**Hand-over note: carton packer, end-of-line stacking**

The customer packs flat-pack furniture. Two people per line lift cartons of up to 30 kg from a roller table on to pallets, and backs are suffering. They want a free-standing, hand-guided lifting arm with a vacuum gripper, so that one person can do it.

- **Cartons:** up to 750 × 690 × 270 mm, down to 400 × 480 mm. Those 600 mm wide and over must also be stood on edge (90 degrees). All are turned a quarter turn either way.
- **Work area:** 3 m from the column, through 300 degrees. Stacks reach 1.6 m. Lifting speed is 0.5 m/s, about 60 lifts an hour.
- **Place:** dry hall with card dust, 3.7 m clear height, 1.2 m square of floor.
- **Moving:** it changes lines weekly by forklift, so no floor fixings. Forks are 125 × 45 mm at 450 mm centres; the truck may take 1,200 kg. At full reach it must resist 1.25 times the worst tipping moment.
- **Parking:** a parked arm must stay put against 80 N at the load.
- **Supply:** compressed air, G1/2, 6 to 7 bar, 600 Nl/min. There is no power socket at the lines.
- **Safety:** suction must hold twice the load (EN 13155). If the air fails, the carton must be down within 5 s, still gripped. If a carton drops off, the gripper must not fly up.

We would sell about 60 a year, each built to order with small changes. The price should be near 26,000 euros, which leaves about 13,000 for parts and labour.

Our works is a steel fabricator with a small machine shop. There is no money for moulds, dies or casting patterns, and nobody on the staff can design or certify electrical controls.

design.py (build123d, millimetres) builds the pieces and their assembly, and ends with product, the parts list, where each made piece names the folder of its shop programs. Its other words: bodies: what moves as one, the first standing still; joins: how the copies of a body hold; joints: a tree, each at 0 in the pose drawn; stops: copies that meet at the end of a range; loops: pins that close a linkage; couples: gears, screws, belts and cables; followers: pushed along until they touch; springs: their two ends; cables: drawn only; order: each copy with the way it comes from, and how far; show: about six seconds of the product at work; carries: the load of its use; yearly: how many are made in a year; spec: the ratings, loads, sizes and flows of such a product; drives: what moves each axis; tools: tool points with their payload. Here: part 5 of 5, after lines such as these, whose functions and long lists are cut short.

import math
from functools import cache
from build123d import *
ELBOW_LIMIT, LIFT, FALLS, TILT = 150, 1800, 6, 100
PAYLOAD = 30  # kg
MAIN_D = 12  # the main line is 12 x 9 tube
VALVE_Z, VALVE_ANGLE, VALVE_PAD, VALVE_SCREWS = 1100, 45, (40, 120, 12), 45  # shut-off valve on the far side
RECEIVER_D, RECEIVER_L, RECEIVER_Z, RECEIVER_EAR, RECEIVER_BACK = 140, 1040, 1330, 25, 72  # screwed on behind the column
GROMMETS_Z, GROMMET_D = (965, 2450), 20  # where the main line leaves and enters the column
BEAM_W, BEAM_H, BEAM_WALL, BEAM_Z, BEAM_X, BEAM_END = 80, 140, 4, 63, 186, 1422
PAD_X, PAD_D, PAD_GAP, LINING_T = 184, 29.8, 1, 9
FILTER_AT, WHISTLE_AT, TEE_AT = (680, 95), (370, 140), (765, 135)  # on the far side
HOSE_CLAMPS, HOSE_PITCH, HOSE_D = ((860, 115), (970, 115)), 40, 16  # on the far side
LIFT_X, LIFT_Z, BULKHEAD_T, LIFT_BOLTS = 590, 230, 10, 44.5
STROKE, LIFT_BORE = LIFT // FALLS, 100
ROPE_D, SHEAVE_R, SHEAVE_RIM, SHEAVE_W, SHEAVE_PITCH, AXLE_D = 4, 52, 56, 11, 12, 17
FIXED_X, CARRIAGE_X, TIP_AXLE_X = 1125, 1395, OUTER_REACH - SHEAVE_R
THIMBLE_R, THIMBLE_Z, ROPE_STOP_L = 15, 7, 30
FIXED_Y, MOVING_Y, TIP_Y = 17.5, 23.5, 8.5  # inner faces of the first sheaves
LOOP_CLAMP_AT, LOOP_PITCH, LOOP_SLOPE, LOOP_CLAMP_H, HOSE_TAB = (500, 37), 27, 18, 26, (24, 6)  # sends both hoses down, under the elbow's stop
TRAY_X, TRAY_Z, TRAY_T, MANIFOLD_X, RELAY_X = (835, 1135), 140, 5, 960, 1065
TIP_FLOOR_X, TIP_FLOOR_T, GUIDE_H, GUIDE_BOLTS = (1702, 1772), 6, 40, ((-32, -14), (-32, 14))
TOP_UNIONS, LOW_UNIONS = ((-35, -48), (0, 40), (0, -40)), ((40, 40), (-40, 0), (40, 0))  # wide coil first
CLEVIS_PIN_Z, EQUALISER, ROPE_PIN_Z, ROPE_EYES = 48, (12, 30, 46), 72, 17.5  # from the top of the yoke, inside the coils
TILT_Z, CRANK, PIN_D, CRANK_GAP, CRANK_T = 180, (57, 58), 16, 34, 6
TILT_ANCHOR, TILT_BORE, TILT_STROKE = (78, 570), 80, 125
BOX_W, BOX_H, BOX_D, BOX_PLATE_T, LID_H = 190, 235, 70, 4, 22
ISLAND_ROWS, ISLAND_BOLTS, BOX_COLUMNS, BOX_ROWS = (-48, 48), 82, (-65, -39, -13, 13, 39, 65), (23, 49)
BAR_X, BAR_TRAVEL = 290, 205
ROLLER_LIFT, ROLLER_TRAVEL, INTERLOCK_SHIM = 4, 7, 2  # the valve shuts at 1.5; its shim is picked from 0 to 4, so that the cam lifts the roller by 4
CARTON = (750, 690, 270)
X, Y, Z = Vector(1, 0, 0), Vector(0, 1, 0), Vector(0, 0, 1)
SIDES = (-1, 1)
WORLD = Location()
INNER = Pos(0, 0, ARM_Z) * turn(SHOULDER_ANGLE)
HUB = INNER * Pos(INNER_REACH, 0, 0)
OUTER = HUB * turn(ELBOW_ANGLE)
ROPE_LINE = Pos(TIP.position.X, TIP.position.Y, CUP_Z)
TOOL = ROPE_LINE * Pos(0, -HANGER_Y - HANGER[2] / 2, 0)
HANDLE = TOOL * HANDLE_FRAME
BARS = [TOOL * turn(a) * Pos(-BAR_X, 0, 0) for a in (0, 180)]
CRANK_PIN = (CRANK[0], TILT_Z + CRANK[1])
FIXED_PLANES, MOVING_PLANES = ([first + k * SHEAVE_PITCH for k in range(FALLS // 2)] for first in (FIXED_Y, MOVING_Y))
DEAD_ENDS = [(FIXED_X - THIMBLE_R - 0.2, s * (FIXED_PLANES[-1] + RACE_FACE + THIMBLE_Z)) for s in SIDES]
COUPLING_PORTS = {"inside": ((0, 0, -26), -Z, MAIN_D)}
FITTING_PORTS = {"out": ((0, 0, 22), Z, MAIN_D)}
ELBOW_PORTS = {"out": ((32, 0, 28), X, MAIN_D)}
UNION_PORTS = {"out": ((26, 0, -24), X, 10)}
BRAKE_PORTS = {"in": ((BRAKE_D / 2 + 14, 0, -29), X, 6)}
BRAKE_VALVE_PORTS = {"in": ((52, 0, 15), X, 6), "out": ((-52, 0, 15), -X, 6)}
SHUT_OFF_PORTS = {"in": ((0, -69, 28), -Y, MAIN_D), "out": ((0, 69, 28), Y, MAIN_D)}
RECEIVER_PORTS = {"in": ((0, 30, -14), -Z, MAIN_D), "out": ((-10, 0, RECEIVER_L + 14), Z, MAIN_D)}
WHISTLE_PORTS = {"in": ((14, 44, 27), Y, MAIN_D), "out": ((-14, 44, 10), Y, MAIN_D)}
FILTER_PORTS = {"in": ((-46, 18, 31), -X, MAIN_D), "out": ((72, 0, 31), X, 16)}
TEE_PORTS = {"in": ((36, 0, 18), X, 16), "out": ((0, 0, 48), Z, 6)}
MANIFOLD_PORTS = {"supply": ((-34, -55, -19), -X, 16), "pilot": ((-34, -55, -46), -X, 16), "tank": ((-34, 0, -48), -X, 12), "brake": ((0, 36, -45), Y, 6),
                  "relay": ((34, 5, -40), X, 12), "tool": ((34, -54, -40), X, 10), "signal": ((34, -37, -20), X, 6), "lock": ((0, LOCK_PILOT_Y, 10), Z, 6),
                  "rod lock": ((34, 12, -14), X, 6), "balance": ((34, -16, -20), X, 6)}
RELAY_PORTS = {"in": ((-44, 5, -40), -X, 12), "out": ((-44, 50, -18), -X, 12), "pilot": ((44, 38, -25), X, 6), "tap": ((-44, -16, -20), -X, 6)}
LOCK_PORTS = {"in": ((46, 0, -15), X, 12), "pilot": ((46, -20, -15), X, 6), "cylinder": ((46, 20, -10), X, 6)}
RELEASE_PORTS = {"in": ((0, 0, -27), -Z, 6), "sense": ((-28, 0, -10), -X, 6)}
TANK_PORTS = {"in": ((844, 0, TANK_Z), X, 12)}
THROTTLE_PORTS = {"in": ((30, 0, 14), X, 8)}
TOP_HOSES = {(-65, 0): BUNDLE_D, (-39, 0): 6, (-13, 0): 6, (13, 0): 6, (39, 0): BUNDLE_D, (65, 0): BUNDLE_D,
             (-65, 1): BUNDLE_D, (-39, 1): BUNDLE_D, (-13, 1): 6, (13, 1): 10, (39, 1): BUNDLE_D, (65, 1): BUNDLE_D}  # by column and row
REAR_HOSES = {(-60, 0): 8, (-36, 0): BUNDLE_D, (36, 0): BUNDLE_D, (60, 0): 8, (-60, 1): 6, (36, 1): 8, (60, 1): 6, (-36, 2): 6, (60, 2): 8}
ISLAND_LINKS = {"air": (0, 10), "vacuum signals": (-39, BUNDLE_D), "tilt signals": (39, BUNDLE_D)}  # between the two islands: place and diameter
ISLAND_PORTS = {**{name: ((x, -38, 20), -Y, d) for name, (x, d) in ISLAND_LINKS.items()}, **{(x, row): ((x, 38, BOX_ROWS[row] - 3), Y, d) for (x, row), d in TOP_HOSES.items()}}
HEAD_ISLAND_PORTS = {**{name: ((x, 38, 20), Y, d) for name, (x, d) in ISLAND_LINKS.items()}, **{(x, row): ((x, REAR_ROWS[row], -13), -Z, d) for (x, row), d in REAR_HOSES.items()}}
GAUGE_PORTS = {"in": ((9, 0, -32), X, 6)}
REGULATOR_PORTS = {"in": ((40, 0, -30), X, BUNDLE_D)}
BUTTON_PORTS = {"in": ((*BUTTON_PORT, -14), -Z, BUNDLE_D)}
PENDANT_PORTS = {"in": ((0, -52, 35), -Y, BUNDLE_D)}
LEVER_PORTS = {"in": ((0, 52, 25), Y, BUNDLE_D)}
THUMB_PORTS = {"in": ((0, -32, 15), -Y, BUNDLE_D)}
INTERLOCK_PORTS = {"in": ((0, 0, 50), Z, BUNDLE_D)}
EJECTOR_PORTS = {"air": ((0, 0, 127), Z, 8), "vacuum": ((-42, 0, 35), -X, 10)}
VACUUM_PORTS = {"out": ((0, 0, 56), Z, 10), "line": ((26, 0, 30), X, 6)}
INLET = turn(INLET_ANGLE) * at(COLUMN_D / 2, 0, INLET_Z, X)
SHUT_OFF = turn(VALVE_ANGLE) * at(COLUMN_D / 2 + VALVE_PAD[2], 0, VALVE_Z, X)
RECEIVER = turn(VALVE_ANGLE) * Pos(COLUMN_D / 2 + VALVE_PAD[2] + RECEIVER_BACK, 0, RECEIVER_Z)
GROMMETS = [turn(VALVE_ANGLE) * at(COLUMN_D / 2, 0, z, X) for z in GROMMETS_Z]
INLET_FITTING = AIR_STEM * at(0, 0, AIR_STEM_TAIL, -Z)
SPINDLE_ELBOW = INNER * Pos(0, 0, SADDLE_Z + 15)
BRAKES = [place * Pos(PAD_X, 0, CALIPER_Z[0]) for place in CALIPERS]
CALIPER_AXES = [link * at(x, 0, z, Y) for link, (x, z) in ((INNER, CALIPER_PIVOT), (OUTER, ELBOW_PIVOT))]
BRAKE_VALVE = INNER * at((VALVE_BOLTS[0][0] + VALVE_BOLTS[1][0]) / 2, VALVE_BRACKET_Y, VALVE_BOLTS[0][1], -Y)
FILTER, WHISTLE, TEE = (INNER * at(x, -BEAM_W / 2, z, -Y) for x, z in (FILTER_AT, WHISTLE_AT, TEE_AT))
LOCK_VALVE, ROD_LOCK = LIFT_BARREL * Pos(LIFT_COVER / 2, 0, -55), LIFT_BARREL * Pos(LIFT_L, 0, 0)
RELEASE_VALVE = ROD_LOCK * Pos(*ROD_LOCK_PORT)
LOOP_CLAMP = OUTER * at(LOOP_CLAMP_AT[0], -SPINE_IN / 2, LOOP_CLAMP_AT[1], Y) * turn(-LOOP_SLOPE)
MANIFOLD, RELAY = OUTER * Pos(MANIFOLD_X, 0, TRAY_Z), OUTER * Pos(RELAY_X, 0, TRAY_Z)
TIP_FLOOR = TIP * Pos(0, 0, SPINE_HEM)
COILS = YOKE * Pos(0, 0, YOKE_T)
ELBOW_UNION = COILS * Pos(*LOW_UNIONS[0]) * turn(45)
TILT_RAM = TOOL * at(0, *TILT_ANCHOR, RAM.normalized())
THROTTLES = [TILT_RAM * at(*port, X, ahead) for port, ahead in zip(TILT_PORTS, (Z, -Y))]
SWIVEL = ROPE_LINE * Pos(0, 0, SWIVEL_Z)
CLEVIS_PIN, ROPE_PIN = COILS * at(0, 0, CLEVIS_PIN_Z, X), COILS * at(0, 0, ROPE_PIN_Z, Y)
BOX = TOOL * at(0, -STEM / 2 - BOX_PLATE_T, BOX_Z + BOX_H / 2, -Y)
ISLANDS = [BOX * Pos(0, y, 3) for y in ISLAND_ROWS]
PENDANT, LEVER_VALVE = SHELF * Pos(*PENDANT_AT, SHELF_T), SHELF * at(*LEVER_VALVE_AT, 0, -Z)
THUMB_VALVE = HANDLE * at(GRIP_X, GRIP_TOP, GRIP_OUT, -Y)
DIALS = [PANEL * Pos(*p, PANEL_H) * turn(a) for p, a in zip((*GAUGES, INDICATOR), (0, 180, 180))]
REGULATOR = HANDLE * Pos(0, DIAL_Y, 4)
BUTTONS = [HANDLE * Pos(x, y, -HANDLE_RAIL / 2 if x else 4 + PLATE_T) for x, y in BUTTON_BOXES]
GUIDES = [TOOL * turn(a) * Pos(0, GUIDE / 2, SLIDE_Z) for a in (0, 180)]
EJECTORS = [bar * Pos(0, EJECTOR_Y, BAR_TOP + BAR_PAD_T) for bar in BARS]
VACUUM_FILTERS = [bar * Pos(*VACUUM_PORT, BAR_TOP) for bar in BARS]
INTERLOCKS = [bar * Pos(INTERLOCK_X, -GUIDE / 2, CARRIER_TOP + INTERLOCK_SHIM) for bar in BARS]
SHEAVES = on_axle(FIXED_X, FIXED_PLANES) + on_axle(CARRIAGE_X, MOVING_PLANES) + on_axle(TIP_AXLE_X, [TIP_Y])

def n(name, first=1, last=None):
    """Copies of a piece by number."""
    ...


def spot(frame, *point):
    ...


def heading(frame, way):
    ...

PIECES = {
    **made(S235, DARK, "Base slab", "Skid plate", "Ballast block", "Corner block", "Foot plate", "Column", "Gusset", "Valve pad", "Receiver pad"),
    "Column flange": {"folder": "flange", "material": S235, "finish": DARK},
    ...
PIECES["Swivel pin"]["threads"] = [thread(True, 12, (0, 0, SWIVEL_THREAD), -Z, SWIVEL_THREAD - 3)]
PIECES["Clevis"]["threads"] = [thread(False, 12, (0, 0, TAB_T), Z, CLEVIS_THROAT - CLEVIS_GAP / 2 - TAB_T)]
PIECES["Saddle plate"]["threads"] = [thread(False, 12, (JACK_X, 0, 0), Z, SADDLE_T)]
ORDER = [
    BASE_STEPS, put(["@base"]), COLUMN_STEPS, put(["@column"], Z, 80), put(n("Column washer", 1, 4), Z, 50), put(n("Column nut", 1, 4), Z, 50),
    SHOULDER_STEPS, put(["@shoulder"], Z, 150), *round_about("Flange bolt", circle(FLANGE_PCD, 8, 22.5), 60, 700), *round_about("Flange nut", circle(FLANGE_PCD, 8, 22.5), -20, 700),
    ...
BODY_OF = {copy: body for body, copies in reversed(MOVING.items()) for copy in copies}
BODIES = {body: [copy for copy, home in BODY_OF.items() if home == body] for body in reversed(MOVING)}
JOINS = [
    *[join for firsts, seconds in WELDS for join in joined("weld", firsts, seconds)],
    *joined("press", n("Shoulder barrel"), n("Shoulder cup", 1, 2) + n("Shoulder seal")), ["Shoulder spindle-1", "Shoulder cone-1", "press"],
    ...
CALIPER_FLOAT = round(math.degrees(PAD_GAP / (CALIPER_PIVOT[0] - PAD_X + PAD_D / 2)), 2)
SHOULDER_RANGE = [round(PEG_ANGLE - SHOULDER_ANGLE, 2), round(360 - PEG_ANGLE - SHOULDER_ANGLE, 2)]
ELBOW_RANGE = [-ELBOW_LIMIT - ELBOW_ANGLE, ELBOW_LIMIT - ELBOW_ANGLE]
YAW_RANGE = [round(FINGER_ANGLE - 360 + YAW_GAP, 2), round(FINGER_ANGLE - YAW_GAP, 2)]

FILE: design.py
ROPE_EXIT, LEAN = (0, -TIP_Y - SHEAVE_W / 2, -GUIDE_H), 20  # the tool may hang that far out of plumb


def joint(name, kind, on, moves, frame, point, axis, travel=None, **more):
    return {"name": name, "type": kind, "on": on, "moves": moves, "at": spot(frame, *point), "axis": heading(frame, axis), **({"range": travel} if travel else {}), **more}


JOINTS = [
    joint("shoulder", "hinge", "frame", "inner link", INNER, (0, 0, -30), Z, SHOULDER_RANGE, holds_by="hand"),
    joint("elbow", "hinge", "inner link", "outer link", HUB, (0, 0, 70), Z, ELBOW_RANGE, holds_by="hand"),
    joint("lift", "cord", "outer link", "rope end 1", TIP_FLOOR, ROPE_EXIT, -Z, [-LIFT / 2, LIFT / 2]),
    joint("rope eye 1", "hinge", "rope end 1", "equaliser", ROPE_PIN, (0, 0, 0), Z, [-LEAN, LEAN], holds_by="load"),
    joint("rope eye 2", "hinge", "equaliser", "rope end 2", ROPE_PIN, (0, 0, 0), Z, [-LEAN, LEAN], holds_by="load"),
    joint("equaliser", "hinge", "equaliser", "yoke", CLEVIS_PIN, (0, 0, 0), Z, [-LEAN, LEAN], holds_by="load"),
    joint("yaw", "hinge", "yoke", "tool", SWIVEL, (0, 0, 30), Z, YAW_RANGE, holds_by="hand"),
    # with 30 kg on edge the hanging tool leans 14 degrees, of which the tilt's last 10 take back most
    joint("tilt", "hinge", "tool", "cradle", TOOL, (0, 0, TILT_Z), -X, [0, TILT]),
    *[joint(f"{side} pitch", "slide", "cradle", f"{side} bar", GUIDES[k], (0, 0, 0), X, [0, BAR_TRAVEL], holds_by=[f"Clamp knob-{k + 1}", f"Slide arm-{k + 1}"]) for k, side in enumerate(("right", "left"))],
    joint("piston", "slide", "outer link", "carriage", OUTER, (CARRIAGE_X, 0, LIFT_Z), X, [-STROKE / 2, STROKE / 2]),
    joint("tilt anchor", "hinge", "tool", "tilt barrel", TILT_RAM, (0, 0, 0), X),
    joint("tilt ram", "slide", "tilt barrel", "tilt rod", TILT_RAM, (0, 0, 200), Z, [0, TILT_STROKE]),
    *[joint(f"{side} interlock", "slide", f"{side} bar", f"{side} roller", INTERLOCKS[k], (0, 0, 10), Z, [0, ROLLER_TRAVEL]) for k, side in enumerate(("right", "left"))],
    joint("caliper float", "hinge", "inner link", "caliper", CALIPER_AXES[0], (0, 0, 0), Z, [0, CALIPER_FLOAT], holds_by="load"),
    joint("elbow caliper float", "hinge", "outer link", "elbow caliper", CALIPER_AXES[1], (0, 0, 0), Z, [0, CALIPER_FLOAT], holds_by="load"),
    joint("shoulder brake", "slide", "caliper", "shoulder pad", BRAKES[0], (0, 0, 0), Z, [0, PAD_GAP]),
    joint("elbow brake", "slide", "elbow caliper", "elbow pad", BRAKES[1], (0, 0, 0), Z, [0, 0.8 * PAD_GAP], after={"elbow caliper float": CALIPER_FLOAT}),
    *[joint(f"sheave {k}", "hinge", BODY_OF[f"Inner ring-{k}"], f"sheave {k}", place, (0, 0, 5), Z) for k, place in enumerate(SHEAVES, 1)],
]


def points(frame, *corners):
    return [(frame * Pos(*p)).position for p in corners]


def leaving(frame, port, straight):
    mouth, way, _ = port
    return points(frame, mouth, Vector(mouth) + way * straight)


def entering(frame, port, straight):
    return leaving(frame, port, straight)[::-1]


def station(body, frame, point, way):
    return [[body, spot(frame, *point), heading(frame, Vector(way))]]


def run(body, corners):
    """Stations along a line on one body, each corner rounded as widely as its legs allow."""
    legs = [b - a for a, b in zip(corners, corners[1:])]
    room = [leg.length / (1 if k in (0, len(legs) - 1) else 2) for k, leg in enumerate(legs)]
    stops = [(corners[0], legs[0])]
    for k, corner in enumerate(corners[1:-1]):
        cut = min(room[k], room[k + 1])
        stops += [(corner - legs[k].normalized() * cut, legs[k]), (corner + legs[k + 1].normalized() * cut, legs[k + 1])]
    stops.append((corners[-1], legs[-1]))
    return [station(body, WORLD, *a)[0] for a, b in zip(stops, stops[1:] + [None]) if not b or (b[0] - a[0]).length > 2]


def hose(d, *parts, finish="black rubber"):
    return {"d": d, "finish": finish, "through": [stop for part in parts for stop in part]}


def wrap(body, x, y, radius, first, last):
    """A rope's way round a sheave, in degrees from its top toward the tip of the link."""
    angles = [math.radians(a) for a in range(first, last + 1, 45)]
    return [station(body, OUTER, (x + radius * math.sin(a), y, LIFT_Z + radius * math.cos(a)), (math.cos(a), 0, -math.sin(a)))[0] for a in angles]


def rope(side):
    groove, (x, y) = SHEAVE_W / 2, DEAD_ENDS[side > 0]
    stops = station("outer link", OUTER, (x, y, TRAY_Z - ROPE_STOP_L), Z) + wrap("outer link", FIXED_X, y, FIXED_X - x, 270, 360)
    for moving, fixed in zip(MOVING_PLANES[::-1], FIXED_PLANES[::-1]):
        stops += wrap("carriage", CARRIAGE_X, side * (moving + groove), SHEAVE_R + 0.1, 0, 180) + wrap("outer link", FIXED_X, side * (fixed + groove), SHEAVE_R + 0.1, 180, 360)
    stops += wrap("outer link", TIP_AXLE_X, side * (TIP_Y + groove), SHEAVE_R + 0.1, 0, 90)
    stops += station("outer link", TIP_FLOOR, (0, side * (TIP_Y + groove), -GUIDE_H), -Z)
    return hose(ROPE_D, stops, run(f"rope end {1 + (side > 0)}", points(COILS, *[(0, side * ROPE_EYES, ROPE_PIN_Z + z) for z in (52, 18)])), finish="steel")


def elbow_hose(source, z, side, port):
    """Along the far side of the inner link, in a loop that passes under the nose plate at every angle of the elbow, and through its clamp into the cover."""
    y, gap = -BEAM_W / 2 - 18, side * LOOP_PITCH / 2
    beside, clamp = 32 + 0.7 * gap, points(LOOP_CLAMP, *[(x, gap, LOOP_CLAMP_H / 2) for x in (-16, 20, 130)])
    return hose(HOSE_D, run("inner link", source + points(INNER, *[(HOSE_CLAMPS[0][0] + s * 40, y, z) for s in SIDES])),
                run("inner link", points(INNER, (HOSE_CLAMPS[1][0] + 20, y, z), (1130, y, z), (1330, -76, beside), (1550 + gap, -100, beside), (1605 + gap, -92, gap / 2 - 45))),
                station("inner link", HUB, (10 - gap, -35, gap - 145), (5, 7, -4)),
                # along the neck the loop hangs as low as it does at the elbow's far stop
                station("outer link", OUTER, (90 + gap, -195, -80 - gap), (6, -4, 6)), station("outer link", OUTER, (320, gap - 175, -26 - gap / 2), (8, 6, 0)),
                run("outer link", clamp[:2])[:1], run("outer link", clamp[1:] + entering(MANIFOLD, port, 150)))


def top_hose(x, row, straight, corners, *beyond):
    """From the upper island, up through an entry of the control box."""
    first, entry, bend = points(BOX, *[(x, y, BOX_ROWS[row]) for y in (ISLAND_ROWS[1] + 38, BOX_H / 2 + 10, BOX_H / 2 + straight)])
    return hose(TOP_HOSES[x, row], run("tool", [first, entry])[:1], run("tool", [entry, bend, *corners]), *beyond)


def rear_hose(x, row, straight, corners, *beyond):
    """From the lower island, out of the back of the control box, where the tilting head doesn't come."""
    return hose(REAR_HOSES[x, row], run("tool", leaving(ISLANDS[0], HEAD_ISLAND_PORTS[x, row], straight) + corners), *beyond)


def head_hose(x, row, near, far, body, frame, port):
    """To a part that moves with the tilt, hanging free between two places with slack for the whole tilt; each is a point and a way in the tool's frame."""
    (start, out, d), (mouth, way, _) = HEAD_ISLAND_PORTS[x, row], port
    return hose(d, station("tool", ISLANDS[0], start, out), station("tool", TOOL, *near), station(body, TOOL, *far), station(body, frame, mouth, -way))


def tip_hose(d, corners, union):
    x, y = union
    return hose(d, run("outer link", corners + points(TIP_FLOOR, (x - 75, y, 54), (x, y, 54), (x, y, 20))))


def from_yoke(union):
    return station("yoke", COILS, (*union, -20), Z)


# Compressed air is the only supply: 6 to 7 bar, 600 Nl/min at peak, at the plug on the column. There are no electrics.
#   Main line: plug with non-return valve, shut-off valve at hand height, receiver behind the column, air stem in the shoulder, whistle valve,
#     filter, elbow loop, non-return valve in the manifold, reservoir. From 6 bar, a rated lift with both ejectors (490 Nl/min) leaves 5.7 bar
#     at the whistle, which sounds under 5.2, and 5.5 at the manifold, whose failure valve trips under 4.5. The cylinder needs 5.0, the brakes 4.2.
#   Lift: manifold, relay valve, lock valve, cylinder. The relay follows the balance signal in one thin coil, which the overload valve caps.
#   Brakes: springs set both calipers and the rod lock. The other thin coil only pilots the manifold's brake valve and rod lock valve, which free
#     them with the reservoir's air: the shoulder's through the second hose of the elbow loop, the pilot block and a quick-exhaust valve.
#     The thumb valve parks the arm by venting that coil, and the cylinder stays on balance.
#   Rod lock: its air passes the release valve in its port, which opens only while the cylinder holds 1.8 bar; the empty tool floats at 2.2.
#     A loss of vacuum at load pressure vents the coil too. The release valve then exhausts the lock on the spot, and it grips within about 0.12 s,
#     while the tool rises 0.1 m.
#   Stop: the middle button latches, parks the arm and cuts the air to the tilt, whose check valves then hold it. The vacuum stays on.
#     Park and Stop both cut the feed of the pendant and the side buttons, so that the balance can't be switched behind the rod lock.
#   Tool: the wide coil feeds the upper island, and through it the lower. The upper one holds the empty balance; the pendant starts the vacuum and calls
#     the dial's load pressure, which is admitted only while both bars have vacuum. The lower one serves both ejectors and the tilt cylinder.
#     Two bundles join them: vacuum on, blow off and both bars have vacuum; tilt up, tilt down and tilt air on, which Stop vents.
#   Tilt: a throttle in each port of the cylinder meters the air that leaves it. Both are set to 3.3 s for the whole tilt, and locked.
#   Interlock: the lever's signal to tilt up passes both roller valves. A bar that is slid in more than 113 mm runs its roller up a cam on the
#     guide tubes and blocks it, so that the head tilts only while both bars pass the control box by 15 mm or more.
#   Vacuum: each ejector draws on its own bar through a filter and check valve, and rests at full vacuum. A thin line from the bar's side of
#     that valve senses the vacuum and blows it off; that takes both side buttons together, with the lift back on empty balance.
#   Air failure: the failure valve senses the supply ahead of the manifold's non-return valve, and the balance signal. Under 4.5 or 1.2 bar it shuts the
#     lock valve on the full cylinder, opens that valve's bleed and, through the shuttle, frees the rod lock even when the arm is parked or stopped;
#     a non-return valve traps that air. The load sinks at 375 mm/s and is down within 4.2 s; then the release valve sets the lock over the emptying cylinder.
#     What receiver and reservoir hold above 3 bar (24 Nl) runs both ejectors for 6 s flat out, and for 20 s on card that leaks 10 Nl/min a bar;
#     behind a burst hose the reservoir alone gives 1.5 to 5 s. The bars hold their vacuum 4 s more. Closing the shut-off valve lowers the tool in the same way.
#   Lock-out, with the tool set down: the shut-off valve vents the receiver and the main line, and the two bleeds empty cylinder and reservoir.
#   The dial, the roller valves and each hand valve have their feed and signals in one sheathed bundle.
CABLES = [
    *[rope(side) for side in SIDES],
    hose(MAIN_D, run("frame", leaving(INLET, COUPLING_PORTS["inside"], 50) + points(GROMMETS[1], (0, 0, -120)) + points(GROMMETS[0], (0, 0, -120), (0, 0, -30))),
         run("frame", points(GROMMETS[0], (0, 0, -5)) + entering(SHUT_OFF, SHUT_OFF_PORTS["in"], VALVE_Z + SHUT_OFF_PORTS["in"][0][1] - GROMMETS_Z[0]))),
    hose(MAIN_D, run("frame", leaving(SHUT_OFF, SHUT_OFF_PORTS["out"], 40) + entering(RECEIVER, RECEIVER_PORTS["in"], 40))),
    # plugged into the air stem first, and drawn out through its grommet as the shoulder is lowered
    hose(MAIN_D, run("frame", leaving(RECEIVER, RECEIVER_PORTS["out"], GROMMETS_Z[1] - RECEIVER_Z - RECEIVER_PORTS["out"][0][2]) + points(WORLD, (0, 0, GROMMETS_Z[1]))
                     + points(INLET_FITTING, FITTING_PORTS["out"][0]))),
    hose(MAIN_D, run("inner link", leaving(SPINDLE_ELBOW, ELBOW_PORTS["out"], 45) + points(INNER, (150, -20, 320)) + entering(WHISTLE, WHISTLE_PORTS["in"], 140))),
    hose(MAIN_D, run("inner link", leaving(WHISTLE, WHISTLE_PORTS["out"], 235) + points(INNER, (545, -55, 420)) + entering(FILTER, FILTER_PORTS["in"], 90))),
    elbow_hose(leaving(FILTER, FILTER_PORTS["out"], 25), FILTER_AT[1], -1, MANIFOLD_PORTS["supply"]),
    elbow_hose(points(TEE, TEE_PORTS["in"][0]), TEE_AT[1], 1, MANIFOLD_PORTS["pilot"]),
    hose(6, run("inner link", leaving(TEE, TEE_PORTS["out"], 35) + points(INNER, (765, -123, 30), (730, 15, 28)) + entering(BRAKE_VALVE, BRAKE_VALVE_PORTS["in"], 1)[1:])),
    hose(6, run("inner link", leaving(BRAKE_VALVE, BRAKE_VALVE_PORTS["out"], 32) + entering(BRAKES[0], BRAKE_PORTS["in"], 140))[:-1],
         station("caliper", BRAKES[0], BRAKE_PORTS["in"][0], -X)),
    hose(12, run("outer link", points(MANIFOLD, MANIFOLD_PORTS["tank"][0]) + points(OUTER, TANK_PORTS["in"][0]))),
    hose(12, run("outer link", points(MANIFOLD, MANIFOLD_PORTS["relay"][0]) + points(RELAY, RELAY_PORTS["in"][0]))),

    hose(12, run("outer link", leaving(RELAY, RELAY_PORTS["out"], 210) + entering(LOCK_VALVE, LOCK_PORTS["in"], 50))),
    hose(6, run("outer link", leaving(MANIFOLD, MANIFOLD_PORTS["lock"], 20) + entering(LOCK_VALVE, LOCK_PORTS["pilot"], 60))),
    hose(6, run("outer link", leaving(MANIFOLD, MANIFOLD_PORTS["rod lock"], 25) + points(RELEASE_VALVE, RELEASE_PORTS["in"][0]))),
    hose(6, run("outer link", leaving(LOCK_VALVE, LOCK_PORTS["cylinder"], 200) + entering(RELEASE_VALVE, RELEASE_PORTS["sense"], 50))),
    hose(6, run("outer link", points(MANIFOLD, MANIFOLD_PORTS["balance"][0]) + points(RELAY, RELAY_PORTS["tap"][0]))),
    hose(6, run("outer link", leaving(MANIFOLD, MANIFOLD_PORTS["brake"], 22) + points(OUTER, (420, 58, 95), (330, 20, 172), (230, 0, 172))),
         station("elbow caliper", BRAKES[1], BRAKE_PORTS["in"][0], -X)),
    tip_hose(10, leaving(MANIFOLD, MANIFOLD_PORTS["tool"], 200) + points(OUTER, (1600, -48, 150)), TOP_UNIONS[0]),
    tip_hose(6, leaving(RELAY, RELAY_PORTS["pilot"], 95) + points(OUTER, (1620, 40, 155)), TOP_UNIONS[1]),
    tip_hose(6, leaving(MANIFOLD, MANIFOLD_PORTS["signal"], 200) + points(OUTER, (1620, -30, 155)), TOP_UNIONS[2]),
    top_hose(13, 1, 250, points(TOOL, (90, -68, 810)), station("tool", ROPE_LINE, (205, -55, 965), Z), station("yoke", ROPE_LINE, (160, -28, 1015), (-1, 0.2, 0)),
             station("yoke", ELBOW_UNION, UNION_PORTS["out"][0], -X)),
    top_hose(-13, 0, 330, points(ROPE_LINE, (-125, -45, 835), (-105, 25, 925), (-55, 32, 925)), from_yoke(LOW_UNIONS[1])),
    top_hose(13, 0, 330, points(ROPE_LINE, (75, -125, 835), (70, -95, 925), (40, -55, 935)), from_yoke(LOW_UNIONS[2])),
    top_hose(39, 0, 60, points(TOOL, (34, -60, 575)) + entering(BUTTONS[0], BUTTON_PORTS["in"], 80)),
    top_hose(65, 1, 150, entering(BUTTONS[1], BUTTON_PORTS["in"], 70)),
    top_hose(65, 0, 80, points(TOOL, (150, -10, 555)) + entering(BUTTONS[2], BUTTON_PORTS["in"], 110)),
    top_hose(39, 1, 270, points(TOOL, (150, -40, 740)) + entering(THUMB_VALVE, THUMB_PORTS["in"], 90)),
    top_hose(-13, 1, 190, points(TOOL, (-45, -30, 690), (-45, 40, 680)) + points(HANDLE, (20, 165, -18), (62, 175, -18)) + entering(DIALS[0], GAUGE_PORTS["in"], 20)),
    top_hose(-39, 0, 110, points(HANDLE, (-70, 195, -45)) + entering(DIALS[2], GAUGE_PORTS["in"], 20)),
    top_hose(-39, 1, 170, points(TOOL, (-55, 38, 645), (-60, 160, 295), (90, 160, 295)) + entering(REGULATOR, REGULATOR_PORTS["in"], 50)),
    top_hose(-65, 0, 80, entering(LEVER_VALVE, LEVER_PORTS["in"], 45)),
    top_hose(-65, 1, 200, entering(PENDANT, PENDANT_PORTS["in"], 70)),
    *[hose(d, run("tool", points(ISLANDS[0], HEAD_ISLAND_PORTS[name][0]) + points(ISLANDS[1], ISLAND_PORTS[name][0]))) for name, (_, d) in ISLAND_LINKS.items()],
    head_hose(60, 2, ((110, 55, 346), (1, 1, 0)), ((95, 132, 343), (-1, 0, 0)), "tilt barrel", THROTTLES[1], THROTTLE_PORTS["in"]),
    rear_hose(36, 1, 40, points(TOOL, (85, 38, 370), (85, 48, 430)), station("tilt barrel", THROTTLES[0], THROTTLE_PORTS["in"][0], -X)),
    rear_hose(-36, 2, 24, points(TOOL, (-70, 40, 345), (-80, 150, 480)) + entering(DIALS[1], GAUGE_PORTS["in"], 30)),
    head_hose(-60, 0, ((-96, 16, 275), (-2, -1, -1)), ((-310, -100, 245), (0, -1, 0)), "right bar", EJECTORS[0], EJECTOR_PORTS["air"]),
    head_hose(60, 0, ((78, 31, 245), (2, -1, -4)), ((246, 0, 250), (6, 2, 9)), "left bar", EJECTORS[1], EJECTOR_PORTS["air"]),
    head_hose(-60, 1, ((-55, 38, 230), (-2, -3, -9)), ((-213, 83, 100), (-1, 4, -1)), "right bar", VACUUM_FILTERS[0], VACUUM_PORTS["line"]),
    head_hose(60, 1, ((98, 9, 305), (8, -4, -2)), ((250, -135, 115), (3, -4, -3)), "left bar", VACUUM_FILTERS[1], VACUUM_PORTS["line"]),
    head_hose(-36, 0, ((-124, 99, 320), (-8, 0, -4)), ((-252, -20, 196), (1, 0, -6)), "right bar", INTERLOCKS[0], INTERLOCK_PORTS["in"]),
    head_hose(36, 0, ((125, 80, 325), (5, -1, -1)), ((255, 16, 207), (-2, 2, -6)), "left bar", INTERLOCKS[1], INTERLOCK_PORTS["in"]),
    *[hose(10, run(f"{side} bar", leaving(VACUUM_FILTERS[k], VACUUM_PORTS["out"], 50) + points(BARS[k], (-75, 60, 170)) + entering(EJECTORS[k], EJECTOR_PORTS["vacuum"], 45)))
      for k, side in enumerate(("right", "left"))],
]

product = {
    "name": "Rope manipulator with vacuum tool, 30 kg",
    "yearly": 60,
    "pieces": PIECES,
    "bodies": BODIES,
    "joins": JOINS,
    "joints": JOINTS,
    "stops": [
        *[{"joint": "shoulder", "at": end, "between": ["Stop tooth-1", "Stop peg-1"]} for end in SHOULDER_RANGE],
        *[{"joint": "caliper float", "at": end, "between": [f"Brake lining-{k}", "Brake disc-1"]} for k, end in enumerate((0, CALIPER_FLOAT), 1)],
        *[{"joint": "elbow caliper float", "at": end, "between": [f"Brake lining-{k}", "Elbow disc-1"]} for k, end in ((4, 0), (3, CALIPER_FLOAT))],
        *[{"joint": "elbow", "at": end, "between": [f"Spine side-{k}", "Elbow buffer-1"]} for k, end in enumerate(ELBOW_RANGE, 1)],
        *[{"joint": "yaw", "at": end, "between": ["Yaw peg-1", "Yaw finger-1"]} for end in YAW_RANGE],
        *[{"joint": f"{side} interlock", "at": end, "between": [f"Interlock plunger-{k}", f"Interlock valve-{k}"]} for k, side in enumerate(("right", "left"), 1) for end in (0, ROLLER_TRAVEL)],
        *[{"joint": "piston", "at": s * STROKE / 2, "between": ["Lift rod-1", "Lift cylinder-1"]} for s in SIDES],
        *[{"joint": f"{side} pitch", "at": end, "between": [f"{copy}-{k}", f"Guide tube-{k}"]} for k, side in enumerate(("right", "left"), 1) for end, copy in ((0, "Slide stop"), (BAR_TRAVEL, "Arm cap"))],
    ],
    "followers": [{"joint": f"{side} interlock", "between": [f"Interlock plunger-{k}", f"Interlock cam-{3 - k}"], "toward": -1} for k, side in enumerate(("right", "left"), 1)],
    "loops": [{"between": ["tilt rod", "cradle"], "at": spot(TOOL, 0, *CRANK_PIN), "axis": [1, 0, 0]}],
    "couples": [{"follows": "piston", "drive": "lift", "ratio": -1 / FALLS, "cable": True}],
    "drives": [  # both cylinders lose a tenth to friction
        {"joint": "lift", "by": ["Lift cylinder-1", "Lift rod-1"], "rated": 635, "peak": 660, "speed": 500, "brake": True},  # at the dial's stop and at the overload valve
        {"joint": "tilt", "by": ["Tilt cylinder-1", "Tilt rod-1"], "rated": 140, "peak": 163, "speed": 30},  # at 6 and 7 bar, on the crank's least lever of 51.5 mm
        {"joint": "shoulder brake", "by": ["Brake cylinder-1", "Brake rod-1"], "rated": 2400, "peak": 2400, "speed": 10},  # 353 N m at a friction of 0.4: 103 N at the tool
        {"joint": "elbow brake", "by": ["Brake cylinder-2", "Brake rod-2"], "rated": 2400, "peak": 2400, "speed": 10},  # 186 N m: 106 N
    ],
    "tools": [{"on": "Guide tube-1", "at": spot(TOOL, 0, 0, -CARTON[2] / 2), "payload_kg": PAYLOAD}],
    # the coils are recoil hoses that stretch with the lift and carry no load
    "springs": [{"copy": coil, "from": ["outer link", spot(TIP_FLOOR, 0, 0, 0)], "to": ["yoke", spot(COILS, 0, 0, 0)]} for coil in n("Wide coil") + n("Thin coil", 1, 2)],
    "cables": CABLES,
    "order": ORDER,
    "show": [
        {"move": {"lift": -350}, "seconds": 1},
        {"move": {"shoulder": 55, "elbow": -75, "yaw": 60}, "seconds": 2},
        {"move": {"tilt": TILT}, "seconds": 1.2},
        {"move": {"lift": 450}, "seconds": 1.4},
        {"move": {"shoulder": 0, "elbow": 0, "yaw": 0, "tilt": 0, "lift": 0}, "seconds": 2.2},
    ],
    "carries": [{"on": n("Suction bar", 1, 2), "newtons": round(9.81 * PAYLOAD)}],
    "spec": {
        "grams": 925000,
        "mates": [["Column-1", "G1/2"], ["Suction bar-1", "G1/4"], ["Suction bar-2", "G1/4"]],
        "loads": [{"in": "Reservoir-1", "bar": 7}, {"in": "Receiver-1", "bar": 7}, {"joint": "shoulder", "newton_metres": 700}, {"joint": "elbow", "newton_metres": 440}],
        "flows": [{"of": "air", "bar": 7, "in": spot(INLET_FITTING, 0, 0, 18), "out": spot(SPINDLE_ELBOW, 28, 0, 28), "bore": 6}],
    },
}
